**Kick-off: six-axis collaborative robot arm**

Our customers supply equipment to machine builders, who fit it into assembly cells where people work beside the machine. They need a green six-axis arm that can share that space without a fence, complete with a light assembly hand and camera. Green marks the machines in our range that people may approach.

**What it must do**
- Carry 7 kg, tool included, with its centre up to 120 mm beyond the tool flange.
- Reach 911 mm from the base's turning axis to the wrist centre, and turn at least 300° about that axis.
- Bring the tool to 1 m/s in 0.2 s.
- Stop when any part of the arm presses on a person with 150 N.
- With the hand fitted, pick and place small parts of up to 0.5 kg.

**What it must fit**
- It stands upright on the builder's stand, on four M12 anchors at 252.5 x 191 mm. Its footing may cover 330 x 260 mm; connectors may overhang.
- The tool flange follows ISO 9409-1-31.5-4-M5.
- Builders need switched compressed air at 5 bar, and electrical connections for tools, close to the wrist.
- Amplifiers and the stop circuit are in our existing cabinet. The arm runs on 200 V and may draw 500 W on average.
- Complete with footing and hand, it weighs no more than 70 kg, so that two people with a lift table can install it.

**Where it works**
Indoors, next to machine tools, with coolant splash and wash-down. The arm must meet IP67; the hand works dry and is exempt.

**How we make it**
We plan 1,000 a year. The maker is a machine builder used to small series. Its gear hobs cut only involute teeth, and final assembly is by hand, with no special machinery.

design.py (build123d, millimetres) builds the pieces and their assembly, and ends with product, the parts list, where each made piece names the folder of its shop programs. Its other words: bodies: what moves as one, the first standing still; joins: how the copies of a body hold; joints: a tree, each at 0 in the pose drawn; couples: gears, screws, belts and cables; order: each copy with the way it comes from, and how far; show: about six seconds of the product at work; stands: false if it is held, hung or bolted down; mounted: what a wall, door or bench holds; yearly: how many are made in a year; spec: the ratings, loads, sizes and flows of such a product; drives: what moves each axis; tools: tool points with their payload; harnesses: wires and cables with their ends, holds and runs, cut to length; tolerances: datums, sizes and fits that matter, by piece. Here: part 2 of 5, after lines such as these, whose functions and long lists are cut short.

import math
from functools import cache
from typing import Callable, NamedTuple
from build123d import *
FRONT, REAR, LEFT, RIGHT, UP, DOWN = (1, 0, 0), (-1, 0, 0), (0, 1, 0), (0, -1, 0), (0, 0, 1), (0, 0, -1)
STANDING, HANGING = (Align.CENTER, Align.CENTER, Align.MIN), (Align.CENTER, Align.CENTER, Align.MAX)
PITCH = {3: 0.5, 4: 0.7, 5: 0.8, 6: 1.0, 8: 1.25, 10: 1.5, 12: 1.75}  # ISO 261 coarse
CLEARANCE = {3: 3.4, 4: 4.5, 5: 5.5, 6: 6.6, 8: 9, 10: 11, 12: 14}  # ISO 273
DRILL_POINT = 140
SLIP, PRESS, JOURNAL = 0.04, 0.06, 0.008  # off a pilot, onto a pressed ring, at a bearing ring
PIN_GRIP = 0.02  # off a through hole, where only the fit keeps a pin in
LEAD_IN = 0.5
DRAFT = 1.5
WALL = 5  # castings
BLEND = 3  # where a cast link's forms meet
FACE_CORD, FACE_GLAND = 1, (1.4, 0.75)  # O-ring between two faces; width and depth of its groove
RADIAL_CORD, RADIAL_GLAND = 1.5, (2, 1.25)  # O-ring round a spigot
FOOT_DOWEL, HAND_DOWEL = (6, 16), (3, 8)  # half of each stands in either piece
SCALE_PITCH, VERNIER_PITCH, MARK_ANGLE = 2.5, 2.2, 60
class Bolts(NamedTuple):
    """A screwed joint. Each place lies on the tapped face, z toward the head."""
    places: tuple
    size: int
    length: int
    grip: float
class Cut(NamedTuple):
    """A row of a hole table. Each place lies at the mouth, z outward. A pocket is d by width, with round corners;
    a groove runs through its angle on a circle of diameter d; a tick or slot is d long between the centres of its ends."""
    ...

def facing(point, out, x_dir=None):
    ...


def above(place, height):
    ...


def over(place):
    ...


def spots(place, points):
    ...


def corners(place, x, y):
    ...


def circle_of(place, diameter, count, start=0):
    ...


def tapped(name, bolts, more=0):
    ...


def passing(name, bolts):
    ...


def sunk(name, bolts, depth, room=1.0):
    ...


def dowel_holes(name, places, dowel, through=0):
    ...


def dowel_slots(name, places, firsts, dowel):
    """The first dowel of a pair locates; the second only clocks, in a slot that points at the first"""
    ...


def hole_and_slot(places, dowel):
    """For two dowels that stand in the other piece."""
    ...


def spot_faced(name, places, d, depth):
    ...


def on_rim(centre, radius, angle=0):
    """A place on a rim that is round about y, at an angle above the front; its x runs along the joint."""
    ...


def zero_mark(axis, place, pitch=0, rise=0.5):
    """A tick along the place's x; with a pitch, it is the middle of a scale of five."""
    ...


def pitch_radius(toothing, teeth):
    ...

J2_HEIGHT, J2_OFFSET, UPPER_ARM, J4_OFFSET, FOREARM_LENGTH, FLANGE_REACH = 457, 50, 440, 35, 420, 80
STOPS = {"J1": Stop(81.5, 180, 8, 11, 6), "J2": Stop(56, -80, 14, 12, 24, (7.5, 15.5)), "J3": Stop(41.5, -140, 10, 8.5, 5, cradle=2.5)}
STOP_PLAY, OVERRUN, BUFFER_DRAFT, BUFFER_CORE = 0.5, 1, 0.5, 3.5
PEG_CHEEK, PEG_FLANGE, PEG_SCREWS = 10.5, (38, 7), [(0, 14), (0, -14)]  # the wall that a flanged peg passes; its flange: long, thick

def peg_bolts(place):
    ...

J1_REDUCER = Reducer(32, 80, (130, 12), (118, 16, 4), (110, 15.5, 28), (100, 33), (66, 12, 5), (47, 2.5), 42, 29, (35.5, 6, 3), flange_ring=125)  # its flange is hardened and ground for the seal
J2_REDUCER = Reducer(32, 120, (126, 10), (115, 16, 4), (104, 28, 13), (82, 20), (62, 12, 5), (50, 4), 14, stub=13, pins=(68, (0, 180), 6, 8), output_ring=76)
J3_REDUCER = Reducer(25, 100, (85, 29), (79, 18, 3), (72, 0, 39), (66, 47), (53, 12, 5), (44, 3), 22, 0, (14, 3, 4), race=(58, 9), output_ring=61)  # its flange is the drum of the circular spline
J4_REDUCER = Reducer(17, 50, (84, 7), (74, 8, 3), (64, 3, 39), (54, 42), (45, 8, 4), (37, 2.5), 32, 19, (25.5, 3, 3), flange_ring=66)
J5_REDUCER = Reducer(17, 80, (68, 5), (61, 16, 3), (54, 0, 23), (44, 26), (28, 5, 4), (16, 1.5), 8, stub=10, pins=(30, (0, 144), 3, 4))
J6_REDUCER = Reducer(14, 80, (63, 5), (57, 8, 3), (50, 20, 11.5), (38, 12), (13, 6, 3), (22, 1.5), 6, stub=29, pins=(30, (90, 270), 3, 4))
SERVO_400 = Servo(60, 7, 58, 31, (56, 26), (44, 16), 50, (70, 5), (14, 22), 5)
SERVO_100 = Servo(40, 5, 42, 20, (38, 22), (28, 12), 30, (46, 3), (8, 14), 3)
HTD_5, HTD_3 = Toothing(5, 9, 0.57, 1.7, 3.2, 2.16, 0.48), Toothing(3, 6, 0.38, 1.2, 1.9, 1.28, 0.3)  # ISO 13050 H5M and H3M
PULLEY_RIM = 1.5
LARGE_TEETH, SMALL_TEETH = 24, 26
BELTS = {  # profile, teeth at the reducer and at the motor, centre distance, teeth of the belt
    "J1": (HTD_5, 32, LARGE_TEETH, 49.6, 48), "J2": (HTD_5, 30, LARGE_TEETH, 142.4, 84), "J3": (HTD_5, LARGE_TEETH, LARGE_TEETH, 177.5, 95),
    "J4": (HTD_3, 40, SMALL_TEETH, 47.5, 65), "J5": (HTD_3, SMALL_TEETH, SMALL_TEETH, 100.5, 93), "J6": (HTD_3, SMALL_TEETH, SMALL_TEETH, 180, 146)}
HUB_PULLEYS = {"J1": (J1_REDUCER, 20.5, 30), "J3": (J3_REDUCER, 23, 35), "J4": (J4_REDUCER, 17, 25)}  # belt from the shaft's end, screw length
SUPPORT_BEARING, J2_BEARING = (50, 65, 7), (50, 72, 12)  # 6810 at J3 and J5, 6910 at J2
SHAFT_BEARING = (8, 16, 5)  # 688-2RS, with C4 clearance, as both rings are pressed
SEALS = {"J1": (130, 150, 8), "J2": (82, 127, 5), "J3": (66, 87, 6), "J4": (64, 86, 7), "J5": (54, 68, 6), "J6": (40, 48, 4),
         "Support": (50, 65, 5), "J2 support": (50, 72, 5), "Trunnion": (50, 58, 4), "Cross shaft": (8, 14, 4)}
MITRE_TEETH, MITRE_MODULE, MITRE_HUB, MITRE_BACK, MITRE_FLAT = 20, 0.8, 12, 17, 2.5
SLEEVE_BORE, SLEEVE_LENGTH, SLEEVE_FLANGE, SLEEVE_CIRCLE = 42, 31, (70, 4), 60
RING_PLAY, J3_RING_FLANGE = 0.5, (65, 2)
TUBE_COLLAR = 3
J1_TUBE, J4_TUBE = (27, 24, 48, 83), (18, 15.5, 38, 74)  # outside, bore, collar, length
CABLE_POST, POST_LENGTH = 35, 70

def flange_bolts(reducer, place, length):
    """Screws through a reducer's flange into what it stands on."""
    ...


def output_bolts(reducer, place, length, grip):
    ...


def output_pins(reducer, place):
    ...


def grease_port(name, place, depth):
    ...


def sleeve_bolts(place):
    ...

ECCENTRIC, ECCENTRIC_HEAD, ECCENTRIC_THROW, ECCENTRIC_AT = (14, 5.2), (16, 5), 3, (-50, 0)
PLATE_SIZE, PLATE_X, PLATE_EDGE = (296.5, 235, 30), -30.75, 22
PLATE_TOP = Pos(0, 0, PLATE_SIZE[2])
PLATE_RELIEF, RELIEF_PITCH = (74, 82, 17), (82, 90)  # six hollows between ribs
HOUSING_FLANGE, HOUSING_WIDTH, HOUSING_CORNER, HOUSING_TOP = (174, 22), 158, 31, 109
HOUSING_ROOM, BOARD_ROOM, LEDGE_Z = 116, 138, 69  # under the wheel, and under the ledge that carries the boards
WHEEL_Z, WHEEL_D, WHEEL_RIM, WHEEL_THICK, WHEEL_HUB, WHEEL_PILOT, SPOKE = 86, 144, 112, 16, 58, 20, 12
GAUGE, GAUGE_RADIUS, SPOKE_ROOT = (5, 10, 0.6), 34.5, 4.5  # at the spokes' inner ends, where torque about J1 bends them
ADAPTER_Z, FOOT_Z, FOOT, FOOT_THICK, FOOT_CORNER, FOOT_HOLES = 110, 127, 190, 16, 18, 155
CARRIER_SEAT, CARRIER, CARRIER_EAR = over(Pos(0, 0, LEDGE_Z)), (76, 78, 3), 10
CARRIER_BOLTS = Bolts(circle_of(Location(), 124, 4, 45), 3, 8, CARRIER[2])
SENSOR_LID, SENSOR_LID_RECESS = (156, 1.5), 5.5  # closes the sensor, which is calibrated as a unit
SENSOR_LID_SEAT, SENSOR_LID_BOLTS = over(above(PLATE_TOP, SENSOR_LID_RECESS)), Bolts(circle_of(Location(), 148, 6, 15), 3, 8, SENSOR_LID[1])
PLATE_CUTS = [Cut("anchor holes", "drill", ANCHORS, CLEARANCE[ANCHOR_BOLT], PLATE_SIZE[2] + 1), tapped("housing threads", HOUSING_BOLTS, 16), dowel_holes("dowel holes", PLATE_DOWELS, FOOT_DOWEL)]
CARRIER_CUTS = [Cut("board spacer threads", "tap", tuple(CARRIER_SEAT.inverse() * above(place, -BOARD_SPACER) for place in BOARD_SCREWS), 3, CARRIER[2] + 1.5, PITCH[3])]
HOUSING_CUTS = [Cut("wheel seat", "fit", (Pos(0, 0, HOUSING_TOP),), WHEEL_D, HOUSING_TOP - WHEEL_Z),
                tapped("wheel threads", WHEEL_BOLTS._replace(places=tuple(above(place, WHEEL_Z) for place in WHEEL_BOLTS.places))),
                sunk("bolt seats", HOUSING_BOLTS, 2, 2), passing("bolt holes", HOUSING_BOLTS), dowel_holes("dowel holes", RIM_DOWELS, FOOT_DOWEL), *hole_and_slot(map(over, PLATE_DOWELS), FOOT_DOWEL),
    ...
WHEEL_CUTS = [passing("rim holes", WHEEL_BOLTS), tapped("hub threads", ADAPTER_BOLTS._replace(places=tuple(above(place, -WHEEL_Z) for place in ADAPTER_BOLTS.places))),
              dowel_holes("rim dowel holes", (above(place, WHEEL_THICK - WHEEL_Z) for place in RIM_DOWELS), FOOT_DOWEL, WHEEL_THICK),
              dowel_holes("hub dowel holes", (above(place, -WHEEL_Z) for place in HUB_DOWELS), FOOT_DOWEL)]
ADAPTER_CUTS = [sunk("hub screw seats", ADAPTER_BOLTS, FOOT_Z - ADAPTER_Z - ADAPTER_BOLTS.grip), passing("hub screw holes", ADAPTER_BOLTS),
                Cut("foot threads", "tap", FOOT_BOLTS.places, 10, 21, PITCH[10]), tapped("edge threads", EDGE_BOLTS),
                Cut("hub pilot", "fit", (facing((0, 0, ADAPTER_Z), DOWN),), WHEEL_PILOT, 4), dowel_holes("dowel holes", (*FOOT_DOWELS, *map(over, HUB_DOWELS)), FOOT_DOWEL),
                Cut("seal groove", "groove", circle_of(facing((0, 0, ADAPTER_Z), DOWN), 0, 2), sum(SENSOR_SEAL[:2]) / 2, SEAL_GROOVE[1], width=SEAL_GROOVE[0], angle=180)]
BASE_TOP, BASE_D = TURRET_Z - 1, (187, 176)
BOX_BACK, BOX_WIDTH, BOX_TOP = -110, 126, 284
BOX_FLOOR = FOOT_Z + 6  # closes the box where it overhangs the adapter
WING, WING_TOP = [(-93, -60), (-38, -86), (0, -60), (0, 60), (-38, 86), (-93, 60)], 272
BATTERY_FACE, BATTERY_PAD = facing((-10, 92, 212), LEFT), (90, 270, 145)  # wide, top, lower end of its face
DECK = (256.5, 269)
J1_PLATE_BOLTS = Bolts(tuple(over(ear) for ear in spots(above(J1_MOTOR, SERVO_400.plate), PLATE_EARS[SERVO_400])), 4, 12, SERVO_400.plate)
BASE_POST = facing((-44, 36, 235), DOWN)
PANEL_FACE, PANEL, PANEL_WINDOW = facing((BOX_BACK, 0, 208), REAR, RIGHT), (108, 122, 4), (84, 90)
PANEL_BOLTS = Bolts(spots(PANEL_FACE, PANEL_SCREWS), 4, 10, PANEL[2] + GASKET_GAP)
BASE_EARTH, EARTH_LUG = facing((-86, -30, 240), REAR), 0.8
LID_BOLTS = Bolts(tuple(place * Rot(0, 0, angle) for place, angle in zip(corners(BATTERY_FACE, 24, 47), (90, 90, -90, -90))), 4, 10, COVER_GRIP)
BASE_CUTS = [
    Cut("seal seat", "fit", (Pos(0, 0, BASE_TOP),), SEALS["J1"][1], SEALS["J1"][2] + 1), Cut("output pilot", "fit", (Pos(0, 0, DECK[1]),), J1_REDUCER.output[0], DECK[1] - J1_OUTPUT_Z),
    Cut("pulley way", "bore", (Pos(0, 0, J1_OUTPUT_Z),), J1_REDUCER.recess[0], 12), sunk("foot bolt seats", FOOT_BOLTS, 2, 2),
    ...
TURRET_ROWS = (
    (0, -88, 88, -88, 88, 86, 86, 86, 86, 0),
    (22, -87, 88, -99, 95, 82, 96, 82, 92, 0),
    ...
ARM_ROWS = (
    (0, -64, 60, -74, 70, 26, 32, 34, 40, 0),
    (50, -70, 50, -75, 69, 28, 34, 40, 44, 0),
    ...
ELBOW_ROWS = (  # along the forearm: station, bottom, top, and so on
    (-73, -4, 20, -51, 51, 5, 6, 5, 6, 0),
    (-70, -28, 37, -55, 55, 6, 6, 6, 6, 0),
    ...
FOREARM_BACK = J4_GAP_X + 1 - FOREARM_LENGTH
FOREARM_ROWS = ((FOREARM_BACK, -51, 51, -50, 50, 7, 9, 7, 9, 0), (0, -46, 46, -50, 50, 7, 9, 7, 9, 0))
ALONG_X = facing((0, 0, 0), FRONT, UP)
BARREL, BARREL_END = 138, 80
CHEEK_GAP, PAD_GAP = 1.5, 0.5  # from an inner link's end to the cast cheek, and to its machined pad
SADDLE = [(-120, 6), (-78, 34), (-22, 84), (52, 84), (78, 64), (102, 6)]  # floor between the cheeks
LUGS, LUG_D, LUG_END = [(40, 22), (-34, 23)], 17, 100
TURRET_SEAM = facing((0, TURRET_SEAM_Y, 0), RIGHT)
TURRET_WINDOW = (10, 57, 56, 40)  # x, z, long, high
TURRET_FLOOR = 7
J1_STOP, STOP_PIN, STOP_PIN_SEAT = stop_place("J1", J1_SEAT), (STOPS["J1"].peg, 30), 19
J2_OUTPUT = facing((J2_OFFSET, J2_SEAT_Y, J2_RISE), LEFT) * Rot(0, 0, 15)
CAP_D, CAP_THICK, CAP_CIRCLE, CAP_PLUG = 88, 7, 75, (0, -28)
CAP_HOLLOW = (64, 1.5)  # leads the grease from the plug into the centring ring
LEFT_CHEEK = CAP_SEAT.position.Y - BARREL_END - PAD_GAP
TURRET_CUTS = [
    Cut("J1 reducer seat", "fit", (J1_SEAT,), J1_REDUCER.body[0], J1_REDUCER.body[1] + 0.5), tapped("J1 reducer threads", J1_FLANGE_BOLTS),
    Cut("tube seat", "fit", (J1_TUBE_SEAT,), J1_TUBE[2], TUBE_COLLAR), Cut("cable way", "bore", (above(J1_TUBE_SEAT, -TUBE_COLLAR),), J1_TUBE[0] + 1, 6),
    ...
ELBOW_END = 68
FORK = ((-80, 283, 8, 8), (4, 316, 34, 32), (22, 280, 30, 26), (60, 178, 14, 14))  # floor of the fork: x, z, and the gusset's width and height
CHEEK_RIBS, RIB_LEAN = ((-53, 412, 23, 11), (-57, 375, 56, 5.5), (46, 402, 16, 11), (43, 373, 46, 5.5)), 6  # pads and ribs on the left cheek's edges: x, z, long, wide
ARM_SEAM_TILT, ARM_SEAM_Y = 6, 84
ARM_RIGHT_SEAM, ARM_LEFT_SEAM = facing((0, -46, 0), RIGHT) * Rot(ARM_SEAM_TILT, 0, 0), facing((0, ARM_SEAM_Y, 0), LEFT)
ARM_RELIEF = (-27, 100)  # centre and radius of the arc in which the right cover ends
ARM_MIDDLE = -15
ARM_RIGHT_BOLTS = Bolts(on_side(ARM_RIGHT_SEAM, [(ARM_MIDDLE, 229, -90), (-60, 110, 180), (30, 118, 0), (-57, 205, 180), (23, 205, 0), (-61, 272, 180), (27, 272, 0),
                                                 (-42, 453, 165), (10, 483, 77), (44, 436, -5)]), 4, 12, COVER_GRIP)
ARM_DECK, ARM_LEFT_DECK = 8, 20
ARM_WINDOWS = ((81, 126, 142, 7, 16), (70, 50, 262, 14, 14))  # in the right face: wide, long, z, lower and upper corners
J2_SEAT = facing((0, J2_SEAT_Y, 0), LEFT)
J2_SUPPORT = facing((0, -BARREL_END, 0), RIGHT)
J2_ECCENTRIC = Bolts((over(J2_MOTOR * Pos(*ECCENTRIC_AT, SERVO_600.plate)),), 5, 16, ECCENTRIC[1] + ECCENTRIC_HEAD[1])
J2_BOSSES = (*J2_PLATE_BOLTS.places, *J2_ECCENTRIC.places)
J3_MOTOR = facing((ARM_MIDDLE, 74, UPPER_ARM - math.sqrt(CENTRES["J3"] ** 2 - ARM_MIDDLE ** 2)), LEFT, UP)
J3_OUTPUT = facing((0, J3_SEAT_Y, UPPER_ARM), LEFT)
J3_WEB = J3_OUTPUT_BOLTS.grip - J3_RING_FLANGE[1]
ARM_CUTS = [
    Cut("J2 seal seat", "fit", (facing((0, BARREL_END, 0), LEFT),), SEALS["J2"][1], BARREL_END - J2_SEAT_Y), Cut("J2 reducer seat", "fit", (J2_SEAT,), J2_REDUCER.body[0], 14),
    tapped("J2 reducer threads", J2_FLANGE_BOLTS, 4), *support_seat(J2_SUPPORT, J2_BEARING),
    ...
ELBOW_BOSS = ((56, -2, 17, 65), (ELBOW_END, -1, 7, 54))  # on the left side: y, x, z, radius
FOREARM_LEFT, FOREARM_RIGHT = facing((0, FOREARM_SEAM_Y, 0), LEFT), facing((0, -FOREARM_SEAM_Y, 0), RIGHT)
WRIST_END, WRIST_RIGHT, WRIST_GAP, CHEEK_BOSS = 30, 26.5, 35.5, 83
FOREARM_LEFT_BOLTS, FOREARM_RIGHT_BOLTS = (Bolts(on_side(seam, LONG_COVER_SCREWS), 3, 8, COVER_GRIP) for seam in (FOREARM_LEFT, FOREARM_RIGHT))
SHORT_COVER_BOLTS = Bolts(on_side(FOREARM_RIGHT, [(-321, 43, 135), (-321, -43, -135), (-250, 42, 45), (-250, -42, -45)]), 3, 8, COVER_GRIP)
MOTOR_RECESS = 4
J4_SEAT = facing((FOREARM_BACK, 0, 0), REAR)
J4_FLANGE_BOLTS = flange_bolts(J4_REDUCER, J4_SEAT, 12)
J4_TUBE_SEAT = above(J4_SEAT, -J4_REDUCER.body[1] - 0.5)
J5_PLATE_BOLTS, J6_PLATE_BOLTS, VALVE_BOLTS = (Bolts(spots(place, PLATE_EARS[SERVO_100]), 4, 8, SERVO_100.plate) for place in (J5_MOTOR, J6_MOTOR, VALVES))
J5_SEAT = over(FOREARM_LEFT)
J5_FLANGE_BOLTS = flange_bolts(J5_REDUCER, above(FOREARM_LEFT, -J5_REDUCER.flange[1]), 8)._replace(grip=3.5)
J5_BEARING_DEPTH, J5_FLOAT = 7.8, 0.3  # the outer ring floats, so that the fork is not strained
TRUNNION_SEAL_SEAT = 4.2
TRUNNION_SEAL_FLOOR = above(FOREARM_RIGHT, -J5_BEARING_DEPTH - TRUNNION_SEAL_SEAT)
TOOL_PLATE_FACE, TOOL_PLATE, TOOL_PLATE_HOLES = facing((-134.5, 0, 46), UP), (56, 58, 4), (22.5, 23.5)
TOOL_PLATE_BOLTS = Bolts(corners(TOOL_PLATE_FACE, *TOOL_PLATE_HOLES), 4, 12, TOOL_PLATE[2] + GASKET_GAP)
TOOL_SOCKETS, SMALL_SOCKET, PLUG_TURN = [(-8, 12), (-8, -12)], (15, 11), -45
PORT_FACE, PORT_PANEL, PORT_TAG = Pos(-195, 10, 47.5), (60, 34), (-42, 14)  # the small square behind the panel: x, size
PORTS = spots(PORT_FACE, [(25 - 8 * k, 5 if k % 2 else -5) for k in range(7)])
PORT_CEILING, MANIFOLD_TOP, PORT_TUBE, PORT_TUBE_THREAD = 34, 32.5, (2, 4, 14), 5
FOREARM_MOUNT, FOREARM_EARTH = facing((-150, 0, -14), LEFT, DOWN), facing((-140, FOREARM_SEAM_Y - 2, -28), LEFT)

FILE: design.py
FOREARM_CUTS = [
    Cut("J4 reducer pilot", "fit", (J4_SEAT,), J4_REDUCER.body[0], J4_REDUCER.body[1] + 0.5), tapped("J4 reducer threads", J4_FLANGE_BOLTS),
    Cut("tube seat", "fit", (J4_TUBE_SEAT,), J4_TUBE[2], TUBE_COLLAR), Cut("cable way", "drill", (above(J4_TUBE_SEAT, -TUBE_COLLAR),), 18, 7),
    Cut("J5 flange recess", "bore", (FOREARM_LEFT,), J5_REDUCER.flange[0] + 1, J5_REDUCER.flange[1]),
    Cut("J5 reducer seat", "fit", (above(FOREARM_LEFT, -J5_REDUCER.flange[1]),), J5_REDUCER.body[0], 6), tapped("J5 reducer threads", J5_FLANGE_BOLTS),
    Cut("support bearing seat", "fit", (FOREARM_RIGHT,), SUPPORT_BEARING[1], J5_BEARING_DEPTH), Cut("trunnion seal seat", "fit", (above(FOREARM_RIGHT, -J5_BEARING_DEPTH),), SEALS["Trunnion"][1], TRUNNION_SEAL_SEAT),
    Cut("seal shoulder", "bore", (TRUNNION_SEAL_FLOOR,), SEALS["Trunnion"][1] - 3, 2),
    *[spot_faced(f"{name} seats", bolts.places, 18, MOTOR_RECESS + 1) for name, bolts in (("J5 plate", J5_PLATE_BOLTS), ("J6 plate", J6_PLATE_BOLTS), ("valve block", VALVE_BOLTS))],
    *[Cut(f"{name} threads", "tap", bolts.places, 4, 8, PITCH[4]) for name, bolts in (("J5 plate", J5_PLATE_BOLTS), ("J6 plate", J6_PLATE_BOLTS), ("valve block", VALVE_BOLTS))],
    tapped("left cover threads", FOREARM_LEFT_BOLTS), tapped("right cover threads", FOREARM_RIGHT_BOLTS), tapped("short cover threads", SHORT_COVER_BOLTS),
    spot_faced("tie mount and earth seats", [FOREARM_MOUNT, FOREARM_EARTH], 16, 3), Cut("tie mount and earth threads", "tap", (FOREARM_MOUNT, FOREARM_EARTH), 4, 10, PITCH[4]),
    Cut("connector plate seat", "pocket", (above(TOOL_PLATE_FACE, 3),), TOOL_PLATE[0] + 2, 3, width=TOOL_PLATE[1] + 2, corner=6.5), tapped("connector plate threads", TOOL_PLATE_BOLTS),
    Cut("socket ways", "drill", spots(TOOL_PLATE_FACE, TOOL_SOCKETS), 18, 9), Cut("small socket way", "drill", spots(TOOL_PLATE_FACE, [SMALL_SOCKET]), 12, 9),
    Cut("port panel", "pocket", (above(PORT_FACE, 2.5),), PORT_PANEL[0], 2.5, width=PORT_PANEL[1], corner=3.5), Cut("air ports", "tap", PORTS, 5, 16, PITCH[5]),
    Cut("square behind the ports", "pocket", (PORT_FACE * Pos(PORT_TAG[0], 0, 2.5),), PORT_TAG[1], 1.5, width=PORT_TAG[1], corner=2),
    *zero_mark("J4", facing((FOREARM_BACK + 2, FOREARM_ROWS[0][4], 0), LEFT)), *zero_mark("J5", on_rim((0, WRIST_GAP + 2, 0), 45, MARK_ANGLE), VERNIER_PITCH)]
TOOL_PLATE_CUTS = [Cut("socket threads", "tap", spots(Pos(0, 0, TOOL_PLATE[2]), TOOL_SOCKETS), 16, 8, 1.5), Cut("small socket thread", "tap", (Pos(*SMALL_SOCKET, TOOL_PLATE[2]),), 10, 6, 0.75)]

# ---------------------------------------------------------------- wrist: origin in the wrist centre, x toward the flange
WRIST_D, WRIST_RING, WRIST_STEP = 79, 85, 6
NECK = [(20, 55), (39, 59), (46, 67), (56, 67)]  # x, diameter
J6_SEAT = facing((NECK[-1][0], 0, 0), FRONT)
J6_NOSE = (20, 16)  # bearing nose of the J6 reducer: diameter, length
GEAR_ROOM = 36
J5_OUTPUT_BOLTS = output_bolts(J5_REDUCER, J5_SEAT, 10, 4)
END_RING, END_RING_LIFT = (69, 17.5), 0.5  # its skirt stays off the wrist, so that its screws clamp the reducer's flange
END_RING_BOLTS = flange_bolts(J6_REDUCER, Location(), 20)._replace(grip=14)
# The trunnion's step and cone open the lip of its seal; in the wrist they close on an O-ring. Another round its nose keeps the grease in
WRIST_SIDE, TRUNNION_SINK, TRUNNION_STEP, TRUNNION_CONE = facing((0, -WRIST_RIGHT, 0), RIGHT), 4, SUPPORT_BEARING[0] - 2 * RADIAL_GLAND[1], 2.5
TRUNNION_SEAT, TRUNNION_NOSE, TRUNNION_END, NOSE_GLAND_Z = above(WRIST_SIDE, -TRUNNION_SINK), 7, 19, -3.5
TRUNNION_Y, INNER_BEARING_Y = WRIST_RIGHT - TRUNNION_SINK, 18
SHIM = 0.5
TRUNNION_RELIEF = TRUNNION_END - SHIM  # clears the pulley
SHAFT_SEAL_Z = TRUNNION_RELIEF - SHAFT_BEARING[2] - SEALS["Cross shaft"][2] - 0.5
TRUNNION_BOLTS = Bolts(circle_of(Location(), 42, 6, 30), 3, 20, 14.8)
CROSS_SHAFT_END, CROSS_KEY = 51, (46.5, 7)
SMALL_BELT_Y = 46.5
FLANGE_D, FLANGE_RECESS, FLANGE_CIRCLE, FLANGE_PIN = 40, (20, 9), 31.5, 5  # ISO 9409-1-31.5-4-M5: 6 of pilot and of recess stay free
FLANGE_THICK = FLANGE_REACH - NECK[-1][0] - J6_REDUCER.output[1]
FLANGE_BOLTS = output_bolts(J6_REDUCER, Pos(0, 0, NECK[-1][0] - FLANGE_REACH), 10, FLANGE_THICK + J6_REDUCER.recess[1] - FLANGE_RECESS[1])
TOOL_BOLTS = Bolts(circle_of(Location(), FLANGE_CIRCLE, 4, 45), 5, 10, 3.5)
J5_MOUTH, J5_PINS = facing((0, WRIST_END, 0), LEFT), tuple(map(over, output_pins(J5_REDUCER, J5_SEAT)))
GEAR_PLUG, NECK_PLUG = Pos(4, -1, WRIST_D / 2 - 2), Pos(50, 0, NECK[-1][1] / 2 - 2)
GEAR_VENT, J5_VENT = facing((0, -6, 2 - WRIST_D / 2), DOWN), facing((0, 20.5, 2 - WRIST_RING / 2), DOWN)  # opened while greasing; the second lies past the J5 reducer
WRIST_CUTS = [
    Cut("J5 seal seat", "fit", (J5_MOUTH,), *SEALS["J5"][1:]), Cut("J5 reducer room", "bore", (above(J5_MOUTH, -SEALS["J5"][2]),), J5_REDUCER.body[0] + 2, 13 - SEALS["J5"][2]),
    Cut("J5 output pilot", "fit", (above(J5_MOUTH, -13),), J5_REDUCER.output[0], 2), Cut("J5 pin holes", "ream", J5_PINS, J5_REDUCER.pins[2] - PIN_GRIP, 5),
    *grease_port("gear room", GEAR_PLUG, 22), *grease_port("J6", NECK_PLUG, 10), *zero_mark("J5", on_rim((0, WRIST_END - 3.5, 0), WRIST_RING / 2, MARK_ANGLE), SCALE_PITCH),
    *grease_port("gear room vent", GEAR_VENT, 22), *grease_port("J5 vent", J5_VENT, 14), Cut("trunnion recess", "fit", (WRIST_SIDE,), SUPPORT_BEARING[0], TRUNNION_SINK),
    Cut("gear room", "fit", (TRUNNION_SEAT,), GEAR_ROOM, TRUNNION_Y + 11), Cut("J5 output screw holes", "drill", tuple(over(place) for place in J5_OUTPUT_BOLTS.places), CLEARANCE[4], 5),
    tapped("trunnion threads", TRUNNION_BOLTS._replace(places=tuple(TRUNNION_SEAT * place for place in TRUNNION_BOLTS.places))),
    Cut("J6 reducer seat", "fit", (J6_SEAT,), J6_REDUCER.body[0], J6_REDUCER.body[1] + 0.5), Cut("nose way", "seat", (above(J6_SEAT, -J6_REDUCER.body[1]),), J6_NOSE[0] + 1, 23),
    tapped("end ring threads", END_RING_BOLTS._replace(places=tuple(J6_SEAT * place for place in END_RING_BOLTS.places)))]
END_RING_CUTS = [sunk("screw seats", END_RING_BOLTS, END_RING[1] - END_RING_BOLTS.grip, 0.5), passing("screw holes", END_RING_BOLTS)._replace(depth=10),
                 *zero_mark("J6", Pos(29, 0, END_RING[1]))]
TRUNNION_CUTS = [sunk("screw seats", TRUNNION_BOLTS, TRUNNION_END - TRUNNION_BOLTS.grip, 0.5), passing("screw holes", TRUNNION_BOLTS)]
DRIVE_PIN, DRIVE_PINS = (3, 8), output_pins(J6_REDUCER, Pos(0, 0, -J6_REDUCER.output[1]))  # in the J5 and J6 outputs
FLANGE_CUTS = [Cut("drive pin holes", "ream", tuple(over(above(place, -FLANGE_THICK)) for place in DRIVE_PINS), DRIVE_PIN[0], DRIVE_PIN[1] / 2),
               passing("output screw holes", FLANGE_BOLTS), Cut("tool threads", "tap", TOOL_BOLTS.places, 5, FLANGE_THICK + 2, PITCH[5]),
               Cut("pin hole", "ream", (Pos(FLANGE_CIRCLE / 2, 0),), FLANGE_PIN, 6), *zero_mark("J6", Rot(0, 0, -90) * Pos(FLANGE_D / 2 - 2, 0))]
SLEEVE_CUTS = [passing("screw holes", sleeve_bolts(Location()))]

# ---------------------------------------------------------------- hand: origin in the flange face, z away from it
SENSOR_ADAPTER, WRIST_SENSOR, HAND_FLANGE, HAND_POST, HAND_FRAME = (82, 9), (90, 22), (86, 10), 35, 6
HAND_FLANGE_Z = SENSOR_ADAPTER[1] + WRIST_SENSOR[1]
HAND_FRAME_Z = HAND_FLANGE_Z + HAND_FLANGE[1] + HAND_POST
HAND_DECK = HAND_FRAME_Z + HAND_FRAME
WRIST_SENSOR_BOLTS = Bolts(circle_of(Pos(0, 0, SENSOR_ADAPTER[1]), 68, 4), 5, 16, 9)
HAND_FLANGE_BOLTS = Bolts(circle_of(Pos(0, 0, HAND_FLANGE_Z), 36, 4), 5, 16, HAND_FLANGE[1])
HAND_POSTS, COVER_POSTS, GRIPPER_SCREWS, HAND_MOUNTS = (32, 18), [(56, 0), (-56, 0)], (16, 8), {(52, -12): LEFT, (36, -40): RIGHT}
HAND_COVER, HAND_SHEET, HAND_OPENING = (136, 62), 1.5, (68, 28)
HAND_COVER_HEIGHT, HAND_COVER_BACK, HAND_VENT, HAND_VENTS = POST_LENGTH + 1, 36, 4, [(x, 58) for x in (-18, 0, 18, 36, 54)]
HAND_NOTCH, HAND_LAMP, LAMP_D = (-23, 58, 14), (-3, 40), 5  # in the front wall: x, and down from its rim
HAND_PANEL, HAND_PANEL_SCREWS = (78, 21, 3), [(-57, 17), (11, 17)]
HAND_FRAME_OUTLINE = [(-64, -6), (-150, -6), (-150, -30), (2, -30), (2, -84), (46, -84), (46, -30), (66, -30), (66, 12), (42, 12), (42, 31), (-64, 31)]
GRIPPER, JAW, JAW_X, JAW_STROKE, PINION = (64, 24, 82), (18, 18, 8), 20, 8, 6
FINGER = [(10, 0), (10, 5.5), (-1, 5.5), (-1, 26), (-4.5, 34), (-4.5, 42), (-10, 42), (-10, 26), (-7, 22), (-7, 0)]  # side view, from the jaw's face
FINGER_WIDTH, FINGER_SCREWS = 18, [(5, 4.5), (5, -4.5)]
FINGER_PAD, FINGER_PAD_SEAT = (16, 12, 1), facing((FINGER[6][0], 0, 33), REAR)  # across the finger, along it, thick; on the flat of its tip
CAMERA_AT, CAMERA, RING_LIGHT, CAMERA_SCREWS = (24, -66), (30, 50), (66, 80, 20), [(10, 0), (-10, 0)]
# Dowels and the posts' pilots clock the hand from the tool flange to the gripper and the camera
SENSOR_DOWELS, HAND_FLANGE_DOWELS = circle_of(Pos(0, 0, SENSOR_ADAPTER[1]), 68, 2, 45), circle_of(Pos(0, 0, HAND_FLANGE_Z), 42, 2, 45)
GRIPPER_DOWELS, CAMERA_DOWELS, POST_PILOT, POST_FLATS, POST_STUD = [(26, 0), (-26, 0)], [(10, 10), (-10, -10)], (7, 2), 10, 9.5
FRAME_DOWELS, FRAME_SLOTS = zip(spots(Pos(0, 0, HAND_FRAME), GRIPPER_DOWELS), spots(Pos(*CAMERA_AT, HAND_FRAME), CAMERA_DOWELS))  # the first of a pair stands in the frame, the second in the unit
SENSOR_ADAPTER_CUTS = [*hole_and_slot(SENSOR_DOWELS, HAND_DOWEL), sunk("tool screw seats", TOOL_BOLTS, SENSOR_ADAPTER[1] - TOOL_BOLTS.grip), passing("tool screw holes", TOOL_BOLTS),
                       Cut("sensor threads", "tap", WRIST_SENSOR_BOLTS.places, 5, 11, PITCH[5]), Cut("pin hole", "ream", (Pos(FLANGE_CIRCLE / 2, 0, SENSOR_ADAPTER[1]),), FLANGE_PIN, 10)]
HAND_FLANGE_CUTS = [Cut("post threads", "tap", corners(Pos(0, 0, HAND_FLANGE[1]), *HAND_POSTS), 5, 12, PITCH[5]), Cut("cable way", "drill", (Pos(0, 0, HAND_FLANGE[1]),), 17, 11),
                    Cut("post seats", "ream", corners(Pos(0, 0, HAND_FLANGE[1]), *HAND_POSTS), POST_PILOT[0], POST_PILOT[1] + 0.3),
                    *hole_and_slot((over(above(place, -HAND_FLANGE_Z)) for place in HAND_FLANGE_DOWELS), HAND_DOWEL),
                    passing("sensor screw holes", HAND_FLANGE_BOLTS._replace(places=tuple(above(place, -HAND_FLANGE_Z) for place in HAND_FLANGE_BOLTS.places)))]
HAND_FRAME_CUTS = [Cut("post holes", "drill", corners(Pos(0, 0, HAND_FRAME), *HAND_POSTS), CLEARANCE[5], 7),
                   Cut("gripper holes", "drill", corners(Pos(0, 0, HAND_FRAME), *GRIPPER_SCREWS), CLEARANCE[4], 7),
                   Cut("camera holes", "drill", spots(Pos(*CAMERA_AT, HAND_FRAME), CAMERA_SCREWS), CLEARANCE[4], 7),
                   Cut("cable way", "drill", (Pos(0, 0, HAND_FRAME),), 17, 7), Cut("post seats", "ream", corners(over(Location()), *HAND_POSTS), POST_PILOT[0], POST_PILOT[1] + 0.3),
                   dowel_holes("dowel holes", FRAME_DOWELS, HAND_DOWEL, HAND_FRAME)._replace(d=HAND_DOWEL[0] - PIN_GRIP), dowel_slots("dowel slots", FRAME_SLOTS, FRAME_DOWELS, HAND_DOWEL),
                   Cut("cover post threads", "tap", spots(Pos(0, 0, HAND_FRAME), [*COVER_POSTS, *HAND_MOUNTS]), 4, 8, PITCH[4])]
FINGER_CUTS = [Cut("screw holes", "drill", spots(over(Location()), FINGER_SCREWS), CLEARANCE[3], 6)]
HAND_PANEL_CUTS = [Cut("threads", "tap", spots(Pos(0, 0, HAND_PANEL[2]), [(x, -z) for x, z in HAND_PANEL_SCREWS]), 3, 4.5, PITCH[3])]


# ---------------------------------------------------------------- turned profiles: radius and z, anticlockwise
def steps(outside, inside=()):
    """A profile from the steps (diameter, from z, to z) of the outside and of the bore, each from below."""
    points = [(d / 2, z) for d, *ends in outside for z in ends]
    inside = inside or [(0, outside[0][1], outside[-1][2])]
    points += [(d / 2, z) for d, *ends in inside for z in ends][::-1]
    return tuple(points)


def chamfered(profile, size=LEAD_IN):
    """The profile with a lead-in on each outer corner."""
    points = []
    for before, corner, after in zip(profile[-1:] + profile[:-1], profile, profile[1:] + profile[:1]):
        a, b = Vector(corner) - Vector(before), Vector(after) - Vector(corner)
        cut = min(size, round(min(a.length, b.length) / 3, 1))
        if corner[0] and cut and a.cross(b).Z > 0:
            points += [tuple(Vector(corner) + way.normalized() * cut)[:2] for way in (-a, b)]
        else:
            points.append(corner)
    return points


def tube_profile(outside, bore, collar, length):
    """The reducer's housing clamps the collar in its seat."""
    return chamfered(steps([(collar - 0.15, -TUBE_COLLAR, 0.5), (outside, 0.5, length - TUBE_COLLAR)], [(bore, -TUBE_COLLAR, length - TUBE_COLLAR)]))


def tip_diameter(toothing, teeth):
    return round(2 * (pitch_radius(toothing, teeth) - toothing.cord), 2)


def peg_profile(stop):
    return chamfered(steps([(stop.peg - SLIP / 2, STOP_PLAY - stop.depth - CHEEK_GAP - PEG_CHEEK, 0), (PEG_FLANGE[0], 0, PEG_FLANGE[1])]))


def pulley_profile(toothing, teeth, bore, hub=None):
    """The belt runs on z = 0, with the rim, and the hub if there is one, below it."""
    tips, half = tip_diameter(toothing, teeth), (toothing.width + 1) / 2
    outside, inside = [(round(tips + 4), -half - PULLEY_RIM, -half), (tips, -half, half)], [(bore, -half - PULLEY_RIM, half)]
    if hub:
        shaft, reach = hub
        outside.insert(0, (shaft + 3, -reach - 1.5, -half - PULLEY_RIM))
        inside = [(shaft, -reach - 1.5, -reach), (bore, -reach, half)]
    return chamfered(steps(outside, inside), 0.3)


def hub_pulley_sizes(axis):
    """Toothing, teeth, profile and hole table of a pulley that is screwed to a reducer's shaft."""
    (reducer, reach, _), (toothing, teeth, *_) = HUB_PULLEYS[axis], BELTS[axis]
    circle, count, size = reducer.input_screws
    half = (toothing.width + 1) / 2
    holes = Cut("screw holes", "drill", circle_of(Pos(0, 0, half), circle, count), CLEARANCE[size], reach + half + 0.5)
    return toothing, teeth, pulley_profile(toothing, teeth, reducer.bore or 6, (reducer.shaft, reach)), [holes]


def keyed_pulley_sizes(toothing, teeth, bore):
    tips = round(pitch_radius(toothing, teeth), 1)
    return toothing, teeth, pulley_profile(toothing, teeth, bore), [Cut("set screw thread", "tap", (facing((-tips, 0, 0), REAR),), 3, tips - bore / 2 + 1.5, PITCH[3])]


LARGE_PULLEY, SMALL_PULLEY = (HTD_5, LARGE_TEETH, SERVO_400.shaft[0]), (HTD_3, SMALL_TEETH, SERVO_100.shaft[0])
J2_PULLEY = (*BELTS["J2"][:2], J2_REDUCER.shaft)
# Both centring rings slide. The cap keeps the one in, and its bore has a step for a puller; the output screws hold the other by its flange.
J2_RING_D, J2_RING_LENGTH = J2_REDUCER.recess[0], J2_REDUCER.recess[1] + LEFT_CHEEK + CAP_HOLLOW[1] - RING_PLAY
J2_RING_PROFILE = chamfered(steps([(J2_RING_D - SLIP, 0, J2_RING_LENGTH)], [(J2_RING_D - 6, 0, J2_RING_LENGTH - 4), (J2_RING_D - 12, J2_RING_LENGTH - 4, J2_RING_LENGTH)]))
J3_RING_D, J3_RING_END = J3_REDUCER.recess[0], RING_PLAY - J3_WEB - J3_REDUCER.recess[1]
J3_RING_PROFILE = chamfered(steps([(J3_RING_D - SLIP, J3_RING_END, 0), (J3_RING_FLANGE[0], 0, J3_RING_FLANGE[1])], [(J3_RING_D - 8, J3_RING_END, J3_RING_FLANGE[1])]), 0.3)
PORT_STEM = PORT_TUBE[2] - PORT_TUBE_THREAD
PORT_TUBE_PROFILE = chamfered(steps([(PORT_TUBE[1] - SLIP, 0, PORT_STEM), (5, PORT_STEM + LEAD_IN, PORT_TUBE[2])]), 0.3)
HUB_HEIGHT = ADAPTER_Z - WHEEL_Z
WHEEL_PROFILE = chamfered(steps([(WHEEL_D - 5 * SLIP, 0, WHEEL_THICK), (WHEEL_HUB - 2, WHEEL_THICK, HUB_HEIGHT), (WHEEL_PILOT - SLIP, HUB_HEIGHT, HUB_HEIGHT + 3)]))
CAP_PROFILE = chamfered(steps([(CAP_D, 0, CAP_THICK)]))
SLEEVE_PROFILE = chamfered(steps([(SUPPORT_BEARING[0] + JOURNAL, -SLEEVE_LENGTH, 0), (SLEEVE_FLANGE[0], 0, SLEEVE_FLANGE[1])], [(SLEEVE_BORE, -SLEEVE_LENGTH, SLEEVE_FLANGE[1])]), 1)
INNER_BEARING_Z, OUTER_BEARING_Z = INNER_BEARING_Y - TRUNNION_Y + SHAFT_BEARING[2], TRUNNION_RELIEF - SHAFT_BEARING[2]  # their shoulders in the trunnion

TRUNNION_PROFILE = chamfered(steps(
    [(GEAR_ROOM - SLIP, -TRUNNION_NOSE, 0), (TRUNNION_STEP, 0, RADIAL_GLAND[0]), (SUPPORT_BEARING[0] + JOURNAL, RADIAL_GLAND[0] + TRUNNION_CONE, TRUNNION_END - 1),
     (SUPPORT_BEARING[0] + 4, TRUNNION_END - 1, TRUNNION_END)],
    [(SHAFT_BEARING[1] - JOURNAL, -TRUNNION_NOSE, INNER_BEARING_Z), (SHAFT_BEARING[1] - 2, INNER_BEARING_Z, INNER_BEARING_Z + 1), (SHAFT_BEARING[1] - 4, INNER_BEARING_Z + 1, SHAFT_SEAL_Z),
     (SEALS["Cross shaft"][1], SHAFT_SEAL_Z, OUTER_BEARING_Z), (SHAFT_BEARING[1] - JOURNAL, OUTER_BEARING_Z, TRUNNION_RELIEF), (32, TRUNNION_RELIEF, TRUNNION_END)]), 0.3)
CROSS_JOURNAL = (SHAFT_BEARING[0] + JOURNAL, INNER_BEARING_Y, TRUNNION_Y + TRUNNION_RELIEF)
CROSS_SHAFT_PROFILE = chamfered(steps([(J6_REDUCER.shaft - SLIP / 2, 7, MITRE_BACK), (10.5, MITRE_BACK, INNER_BEARING_Y), CROSS_JOURNAL,
                                       (SHAFT_BEARING[0] - SLIP / 2, TRUNNION_Y + TRUNNION_END, CROSS_SHAFT_END)]), 0.3)
ECCENTRIC_PROFILE = chamfered(steps([(ECCENTRIC[0] - 5 * SLIP, 0, ECCENTRIC[1]), (ECCENTRIC_HEAD[0] + 3, ECCENTRIC[1], J2_ECCENTRIC.grip)]))
ECCENTRIC_CUTS, PEG_CUTS = [passing("screw hole", J2_ECCENTRIC._replace(places=(Pos(0, ECCENTRIC_THROW),)))], [passing("screw holes", peg_bolts(Location()))]
END_RING_PROFILE = chamfered(steps([(END_RING[0], END_RING_LIFT, END_RING[1])], [
    (J6_REDUCER.flange[0], END_RING_LIFT, J6_REDUCER.flange[1]), (J6_REDUCER.body[0] + 0.5, J6_REDUCER.flange[1], J6_REDUCER.body[2] + 0.5),
    (FLANGE_D + 2, J6_REDUCER.body[2] + 0.5, END_RING[1] - SEALS["J6"][2]), (SEALS["J6"][1], END_RING[1] - SEALS["J6"][2], END_RING[1])]))
FLANGE_BACK = -FLANGE_THICK - J6_REDUCER.recess[1]
FLANGE_PROFILE = chamfered(steps([(J6_REDUCER.recess[0] - SLIP, FLANGE_BACK, -FLANGE_THICK), (FLANGE_D, -FLANGE_THICK, 0)], [(0, FLANGE_BACK, -FLANGE_RECESS[1]), (FLANGE_RECESS[0], -FLANGE_RECESS[1], 0)]))
SENSOR_ADAPTER_PROFILE = chamfered(steps([(FLANGE_RECESS[0] - SLIP, -5, 0), (SENSOR_ADAPTER[0], 0, SENSOR_ADAPTER[1])]))


# ================================================================ shared features
def turned(profile):
    with BuildPart() as piece:
        with BuildSketch(Plane.XZ):
            Polygon(*profile, align=None)
        revolve(axis=Axis.Z)
    return piece.part


def pilot_hole(row):
    """Diameter and full depth of the drill that goes before a tap or reamer."""
    return (round(row.d - row.pitch, 2), row.depth + 2 * row.pitch) if row.kind == "tap" else (round(row.d, 1) - (0.2 if row.d <= 13 else 0.25), row.depth + 1)


def radial_gland(d, z):
    """The groove for an O-ring round a spigot."""
    width, depth = RADIAL_GLAND
    return Pos(0, 0, z - width / 2) * make_washer(d - 2 * depth, d + 1, width)


def face_gland(place, bore):
    width, depth = FACE_GLAND
    return over(place) * make_washer(bore + FACE_CORD - width, bore + FACE_CORD + width, depth)


def slot_outline(row):
    with BuildSketch() as slot:
        if row.kind in ("tick", "slot"):
            SlotCenterToCenter(row.d, row.width)
        else:
            SlotArc(Edge.make_three_point_arc(*(Vector(row.d / 2, 0).rotate(Axis.Z, k * row.angle / 2) for k in (-1, 0, 1))), row.width)
    return slot.sketch


def hole_shape(row):
    if row.kind in ("groove", "tick", "slot"):
        return drafted(over(Location()), slot_outline(row), row.depth, 0)
    if row.kind == "pocket":
        return block(over(Location()), row.d, row.width, row.corner, row.depth, 0)
    r, point = row.d / 2, 1 / math.tan(math.radians(DRILL_POINT / 2))
    if row.kind in ("tap", "ream"):
        d, depth = pilot_hole(row)
        floor = [(0, -depth - point * d / 2), (d / 2, -depth), (d / 2, -row.depth)]
    else:
        floor = [(0, -row.depth - (point * r if row.kind == "drill" else 0))]
    mouth = [(r, -LEAD_IN), (r + LEAD_IN, 0)] if row.kind == "fit" else [(r, 0)]
    return turned([*floor, (r, -row.depth), *mouth, (0, 0)])


def holes(table):
    """What a hole table takes out of a piece."""
    return [place * shape for row in table for shape in [hole_shape(row)] for place in row.places]


def drafted(place, sketch, height, draft=DRAFT):
    with BuildPart() as prism:
        with BuildSketch(Plane(place)):
            add(sketch)
        extrude(amount=height, taper=draft)
    return prism.part


def block(place, length, width, corner, height, draft=DRAFT):
    """A rounded block that stands on a place and narrows by the draft."""
    with BuildPart() as piece:
        with BuildSketch():
            RectangleRounded(length, width, corner)
        extrude(amount=height, taper=draft)
    return place * piece.part


def boss(place, d, height, draft=DRAFT):
    """A round boss with its end of diameter d on a place; it widens toward its root."""
    return place * turned([(0, -height), (d / 2 + height * math.tan(math.radians(draft)), -height), (d / 2, 0), (0, 0)])


def blind_bosses(bolts):
    """Behind the threads of a cover, so that none of them opens into the sealed room."""
    depth = pilot_hole(tapped("", bolts))[1] + 3
    return [boss(over(above(place, -depth)), 2.5 * bolts.size, depth) for place in bolts.places]


def across(outline, half_width, corner=0):
    """A side outline (x, z), drawn out to both sides."""
    with BuildPart() as prism:
        with BuildSketch(Plane.XZ) as side:
            Polygon(*outline, align=None)
            if corner:
                fillet(side.vertices(), corner)
        extrude(amount=half_width, both=True)
    return prism.part


def blended(body, tool, mode, radius=BLEND):
    """Adds or subtracts a form, and rounds the edges in which it meets the body."""
    with BuildPart() as piece:
        add(body)
        add(tool, mode=mode)
        fillet(new_edges(body, tool, combined=piece.part), radius)
    return piece.part


def beyond(place, offset=0):
    """All that lies outside a machined face."""
    return above(place, offset) * Solid.make_box(1200, 1200, 300, Plane((-600, -600, 0)))


def section(station, back, front, right, left, right_a, right_y, left_a, left_y, lean):
    """A link's outline across its length: drafted flanks, round corners and flat sides."""
    half, slope, edges = (front - back) / 2, math.tan(math.radians(DRAFT)), []
    for y, corner_a, corner_y in ((right, right_a, -right_y), (left, left_a, left_y)):
        flank = half - slope * abs(y - corner_y)
        flat = max(flank - corner_a, 0.5)
        edges.append(Edge.make_line((-flat, y), (flat, y)))
        for s in (1, -1):
            edges.append(Edge.make_line((s * half, 0), (s * flank, y - corner_y)))
            edges.append(Edge.make_bezier((s * flank, y - corner_y), (s * (flank - 0.55 * slope * abs(corner_y)), y - 0.45 * corner_y), (s * (0.45 * flat + 0.55 * flank), y), (s * flat, y)))
    return Pos(back + half, 0, station) * Rot(0, lean, 0) * Wire(edges)


def even(rows, count):
    """Rows at even steps, on curves that pass through the given ones and never overshoot them."""
    spans = [math.hypot(b[0] - a[0], max(abs(v - u) for u, v in zip(a[1:5], b[1:5]))) for a, b in zip(rows, rows[1:])]
    rates = [[(v - u) / h for u, v in zip(a, b)] for a, b, h in zip(rows, rows[1:], spans)]
    slopes = [rates[0], *([2 * p * q / (p + q) if p * q > 0 else 0 for p, q in zip(a, b)] for a, b in zip(rates, rates[1:])), rates[-1]]
    out = []
    for i in range(count):
        s, k = i * sum(spans) / (count - 1), 0
        while k < len(spans) - 1 and s > spans[k]:
            s, k = s - spans[k], k + 1
        t, h = s / spans[k], spans[k]
        out.append([(1 + 2 * t) * (1 - t) ** 2 * a + t * (1 - t) ** 2 * h * p + t * t * (3 - 2 * t) * b + t * t * (t - 1) * h * q
                    for a, b, p, q in zip(rows[k], rows[k + 1], slopes[k], slopes[k + 1])])
    return out


@cache
def skin(rows, wall=0, round_end=True):
    """A link's outer body along z, or the room one wall inside it. A round end turns about the joint in the last row."""
    rows, wires = even(rows, 3 * len(rows) + 1) if len(rows) > 2 else rows, []
    for k, row in enumerate(rows):
        a, b = rows[max(k - 1, 0)], rows[min(k + 1, len(rows) - 1)]
        sides = [row[i] + wall * min(math.hypot(1, (b[i] - a[i]) / (b[0] - a[0])), 2) * (1 if i % 2 else -1) for i in range(1, 5)]
        wires.append(section(row[0], *sides, *(max(r - wall, 3) for r in row[5:9]), row[9]))
    body = Solid.make_loft(wires)
    if not round_end:
        return body
    joint = Plane(Pos((row[1] + row[2]) / 2, 0, row[0]) * Rot(0, row[9], 0))
    half = Face(wires[-1]).split(Plane(Face(wires[-1]).center(), z_dir=joint.x_dir))
    return body.fuse(Solid.revolve(half, 180, Axis(Face(wires[-1]).center(), RIGHT)))


# ================================================================ pedestal
def plate_outside(stock=0):
    length, width, depth = PLATE_RELIEF
    with BuildPart() as plate:
        with BuildSketch(Plane(facing((PLATE_X, 0, PLATE_SIZE[2] + stock), DOWN))):
            RectangleRounded(*PLATE_SIZE[:2], 4)
        extrude(amount=PLATE_SIZE[2] + 2 * stock, taper=1)
        with BuildSketch(Plane((PLATE_X, 0, -3))):
            with GridLocations(*RELIEF_PITCH, 3, 2):
                RectangleRounded(length, width, 10)
        extrude(amount=depth + 3, taper=3, mode=Mode.SUBTRACT)
        fillet(plate.edges().group_by(Axis.Z)[-2], 4)
    return plate.part


def make_mounting_plate():
    with BuildPart() as plate:
        add(plate_outside())
        add(holes(PLATE_CUTS), mode=Mode.SUBTRACT)
    return plate.part


def octagon(width, corner):
    with BuildSketch() as outline:
        Rectangle(width, width)
        chamfer(outline.vertices(), corner)
        fillet(outline.vertices(), 6)
    return outline.sketch


def housing_outside(stock=0):
    with BuildPart() as housing:
        add(block(above(PLATE_TOP, -stock), HOUSING_FLANGE[0], HOUSING_FLANGE[0], 4, HOUSING_FLANGE[1] + stock))
        add(drafted(above(PLATE_TOP, HOUSING_FLANGE[1]), octagon(HOUSING_WIDTH, HOUSING_CORNER), HOUSING_TOP + stock - PLATE_SIZE[2] - HOUSING_FLANGE[1]))
        fillet(housing.faces().filter_by(Plane.XY).sort_by(Axis.Z)[1].inner_wires()[0].edges(), 3)
    return housing.part


def housing_room():
    with BuildPart() as room:
        add([boss(Pos(0, 0, top), d, top) for d, top in ((HOUSING_ROOM - 4, HOUSING_TOP + 25), (BOARD_ROOM, LEDGE_Z - 2))])
        fillet(room.faces().filter_by(Plane.XY).sort_by(Axis.Z)[1].outer_wire().edges(), 3)
    return room.part


def make_sensor_housing():
    with BuildPart() as housing:
        add(housing_outside())
        add(housing_room(), mode=Mode.SUBTRACT)
        add(holes(HOUSING_CUTS), mode=Mode.SUBTRACT)
    return housing.part


def make_board_carrier():
    """The gauges' leads come down between its four ears"""
    with BuildPart() as carrier:
        with BuildSketch():
            Rectangle(*CARRIER[:2])
            for angle in (45, -45):
                SlotCenterToCenter(2 * CARRIER_BOLTS.places[0].position.length, CARRIER_EAR, angle)
            with Locations(*CARRIER_BOLTS.places):
                Circle(CLEARANCE[3] / 2, mode=Mode.SUBTRACT)
        extrude(amount=CARRIER[2])
        add(holes(CARRIER_CUTS), mode=Mode.SUBTRACT)
    return carrier.part


def make_sensor_lid():
    with BuildPart() as lid:
        with BuildSketch():
            Circle(SENSOR_LID[0] / 2)
            with Locations(*SENSOR_LID_BOLTS.places):
                Circle(CLEARANCE[3] / 2, mode=Mode.SUBTRACT)
        extrude(amount=SENSOR_LID[1])
    return lid.part


def wheel_windows():
    with BuildSketch() as windows:
        Circle(WHEEL_RIM / 2)
        Circle(WHEEL_HUB / 2, mode=Mode.SUBTRACT)
        Rectangle(WHEEL_D, SPOKE, mode=Mode.SUBTRACT)
        Rectangle(SPOKE, WHEEL_D, mode=Mode.SUBTRACT)
        fillet(windows.vertices(), SPOKE_ROOT)
    return windows.sketch


def make_sensor_wheel():
    """Four gauged spokes, hardened and tempered, carry the whole arm"""
    with BuildPart() as wheel:
        add(turned(WHEEL_PROFILE))
        extrude(wheel_windows(), amount=WHEEL_THICK, mode=Mode.SUBTRACT)
        add(holes(WHEEL_CUTS), mode=Mode.SUBTRACT)
    return wheel.part


def make_adapter():
    with BuildPart() as adapter:
        extrude(Pos(0, 0, ADAPTER_Z) * octagon(FOOT, 12), amount=FOOT_Z - ADAPTER_Z)
        add(holes(ADAPTER_CUTS), mode=Mode.SUBTRACT)
    return adapter.part


# ================================================================ links
def base_outside(stock=0):
    foot_top = FOOT_Z + FOOT_THICK
    pad_x, pad_y, _ = BATTERY_FACE.position
    with BuildPart() as base:
        add(block(Pos(0, 0, FOOT_Z - stock), FOOT, FOOT, FOOT_CORNER, FOOT_THICK + stock))
        with Locations((0, 0, foot_top)):
            Cone(BASE_D[0] / 2, BASE_D[1] / 2, BASE_TOP + stock - foot_top, align=STANDING)
        add(block(Pos(-68, 0, FOOT_Z - stock), 96, BOX_WIDTH, 6, BOX_TOP - FOOT_Z + stock))  # connector box
        with BuildSketch(Plane.XY.offset(foot_top)):  # slanted flats beside it
            Polygon(*WING, align=None)
        extrude(amount=WING_TOP - foot_top, taper=DRAFT)
        add(block(Pos(pad_x, pad_y - 24.5, FOOT_Z - stock), BATTERY_PAD[0], 60, 6, BATTERY_PAD[1] - FOOT_Z + stock))
        if not stock:
            add([beyond(PANEL_FACE), Solid.make_box(100, 20, 150, Plane((pad_x - 50, pad_y, BATTERY_PAD[2])))], mode=Mode.SUBTRACT)
    return base.part


def base_room():
    """Motor room below the deck, reducer room above it"""
    pad_x, pad_y, _ = BATTERY_FACE.position
    floor = FOOT_Z - 10
    with BuildPart() as room:
        add(turned([(0, floor), (89, floor), (84.5, DECK[0] - 4), (80.5, DECK[0]), (20, DECK[0]), (20, DECK[1]), (79, DECK[1]), (83, DECK[1] + 4), (83, 281), (71, 286), (70, BASE_TOP + 30), (0, BASE_TOP + 30)]))
        add(block(Pos(-64, 0, BOX_FLOOR), 80, BOX_WIDTH - 13, 8, DECK[0] - BOX_FLOOR))
        add(block(Pos(pad_x, pad_y - 34, floor), BATTERY_PAD[0] - 12, 60, 8, DECK[0] - floor))
        add([boss(above(place, 2), 13, 26) for place in (*J1_PLATE_BOLTS.places, BASE_POST)], mode=Mode.SUBTRACT)
        add([*blind_bosses(PANEL_BOLTS), *blind_bosses(LID_BOLTS), block(Pos(BASE_EARTH.position + (6, 0, -5)), 16, 10, 2, 24, 0)], mode=Mode.SUBTRACT)
    return room.part


def make_base():
    with BuildPart() as base:
        add(base_outside())
        add(base_room(), mode=Mode.SUBTRACT)
        add(holes(BASE_CUTS), mode=Mode.SUBTRACT)
    return base.part


def saddle(wall=0):
    """The room between the turret's cheeks, in which the upper arm swings."""
    floor = [(x - math.copysign(wall / 2, x), z - wall * 1.1) for x, z in SADDLE]
    with BuildPart() as gap:
        add(across([(-170, floor[0][1]), *floor, (170, floor[-1][1]), (170, 280), (-170, 280)], BARREL_END + CHEEK_GAP + wall, 24))
        fillet(gap.faces().filter_by(Axis.Y).edges(), 3)
    return gap.part


def turret_outside(stock=0):
    with BuildPart() as turret:
        add(blended(skin(TURRET_ROWS), saddle(), Mode.SUBTRACT, 2))
        add([boss(facing((x, way[1] * LUG_END, z), way), LUG_D, 34, flare) for x, z in LUGS for way, flare in ((LEFT, 12), (RIGHT, 4))])  # lifting lugs
        add(beyond(TURRET_SEAM, stock), mode=Mode.SUBTRACT)
        add(boss(above(over(above(J2_OUTPUT, J2_REDUCER.output[1])), stock), J2_REDUCER.output[0] - 2, 5))  # pad for the J2 output
        if stock:
            Cylinder(TURRET_ROWS[0][2] - 1, stock, align=HANGING)
    return turret.part


def turret_room():
    """The cables' way from J1 to the right cheek, and the hollow of the left cheek"""
    x, z, long, high = TURRET_WINDOW
    with BuildPart() as room:
        add(skin(TURRET_ROWS, WALL + 1))
        add([saddle(WALL), beyond(TURRET_SEAM, -13), beyond(over(Pos(0, 0, TURRET_FLOOR))), beyond(Pos(0, 0, 108))], mode=Mode.SUBTRACT)
        add([boss(Pos(0, 0, 23), J1_REDUCER.body[0] + 8, 20, 8), boss(Pos(0, 0, 15), J1_REDUCER.flange[0], 12, 8)], mode=Mode.SUBTRACT)
        add(block(Pos(8 - STOPS["J1"].radius, 0), 30, 24, 3, STOP_PIN_SEAT + 5), mode=Mode.SUBTRACT)  # round the stop pin
        add([boss(facing((lug_x, -way[1] * 70, lug_z), way), LUG_D, 34) for lug_x, lug_z in LUGS for way in (LEFT, RIGHT)], mode=Mode.SUBTRACT)
        add(block(facing((x, -60, z), RIGHT), long, high, 16, 70))
        add(turned([(0, -32), (52.5, -30), (52.5, 11), (50, 13.5), (11, 14.5), (11, 30), (0, 30)]))
    return room.part


def make_turret():
    with BuildPart() as turret:
        add(turret_outside())
        add(turret_room(), mode=Mode.SUBTRACT)
        add(holes(TURRET_CUTS), mode=Mode.SUBTRACT)
    return turret.part


def fork_gap(wall=0):
    """The room between the upper arm's cheeks. Its floor is a ridge, so that the forearm folds both ways."""
    half = ELBOW_END + CHEEK_GAP + wall
    with BuildPart() as gap:
        for x, z, wide, high in FORK:
            x, z = x - wall / 2, z - 1.3 * wall
            with BuildSketch(Plane.YZ.offset(x)) as outline:
                Polygon((-half, 540), (-half, z + high), (wide - half, z), (half - wide, z), (half, z + high), (half, 540), align=None)
                fillet(outline.vertices(), 9)
        loft(ruled=True)
    return gap.part


def arm_relief(gap=0):
    return above(ARM_RIGHT_SEAM, -5) * Pos(0, ARM_RELIEF[0]) * Solid.make_cone(ARM_RELIEF[1] + gap, ARM_RELIEF[1] + gap + 1.5, 60) if gap else \
        above(ARM_RIGHT_SEAM, -5) * Pos(0, ARM_RELIEF[0]) * Solid.make_cylinder(ARM_RELIEF[1], 60)


def arm_outside(stock=0):
    end, waist, gap = BARREL_END + stock, BARREL / 2 + 1.5, fork_gap()
    barrel = facing((0, 0, 0), LEFT, DOWN) * turned([(0, -end), (BARREL / 2 - 0.5, -end), (waist, 0), (BARREL / 2 - 0.5, end), (0, end)])
    with BuildPart() as arm:
        add(blended(blended(skin(ARM_ROWS), gap, Mode.SUBTRACT), barrel, Mode.ADD))
        add([beyond(ARM_RIGHT_SEAM, stock).cut(arm_relief()), beyond(ARM_LEFT_SEAM, stock)], mode=Mode.SUBTRACT)
        add([block(facing((x, ELBOW_END, z), LEFT) * Rot(0, 0, RIB_LEAN), 6, long, 1, wide) - gap for x, z, long, wide in CHEEK_RIBS])
        add(boss(above(over(above(J3_OUTPUT, J3_REDUCER.output[1])), stock), J3_REDUCER.output[0] - 1, 5))  # pad for the J3 output
    return arm.part


def arm_room():
    """Room for the J2 reducer, two motors and the cables"""
    with BuildPart() as room:
        add(skin(ARM_ROWS, WALL))
        add([beyond(ARM_RIGHT_SEAM, -ARM_DECK), beyond(ARM_LEFT_SEAM, -ARM_LEFT_DECK), fork_gap(WALL), beyond(Pos(0, 0, 308))], mode=Mode.SUBTRACT)
        add([boss(above(over(J2_SEAT), 13), BARREL - 2, 40), boss(above(over(J2_SUPPORT), 12), BARREL - 2, 20)], mode=Mode.SUBTRACT)
        add(facing((0, 0, 0), LEFT, DOWN) * turned([(0, -110), (33, -110), (34, -56), (41, -56), (47, -62), (59, -62), (63, -58), (64, 0), (63, 43), (59, 47), (49.5, 47), (50, 62.5), (61.5, 62.5), (60, 112), (0, 112)]))
        add([boss(above(place, 2), 13, 56, 2) for place in J2_BOSSES] + blind_bosses(ARM_RIGHT_BOLTS), mode=Mode.SUBTRACT)
        for wide, long, z, lower, upper in ARM_WINDOWS:
            with BuildSketch(Plane(facing((ARM_MIDDLE, -40, z), RIGHT))) as window:
                Rectangle(wide, long)
                fillet(window.vertices().group_by(Axis.Y)[-1], upper)
                fillet(window.vertices().group_by(Axis.Y)[0], lower)
            extrude(amount=70, taper=DRAFT)
        add(block(above(J3_MOTOR, -24), 60, 58, 8, 62))
    return room.part


def arm_channel():
    """Hollow in the left cheek, under the J3 belt"""
    return block(facing((-8, ARM_SEAM_Y + 4, 355), RIGHT), 76, 96, 18, 12, 8)


def make_upper_arm():
    with BuildPart() as arm:
        add(arm_outside())
        add([arm_room(), arm_channel()], mode=Mode.SUBTRACT)
        add(holes(ARM_CUTS), mode=Mode.SUBTRACT)
    return arm.part


@cache
def elbow_skin(wall=0):
    with BuildPart() as elbow:
        add(Pos(wall / 2, 0, 0) * ALONG_X * skin(ELBOW_ROWS, wall, False))
        if wall:
            split(bisect_by=Plane.YZ.offset(ELBOW_ROWS[0][0] + wall))
        for y, x, z, radius in ELBOW_BOSS:
            with BuildSketch(Plane(facing((x, y - wall, z), LEFT))):
                Circle(radius - wall)
        loft()
    return elbow.part
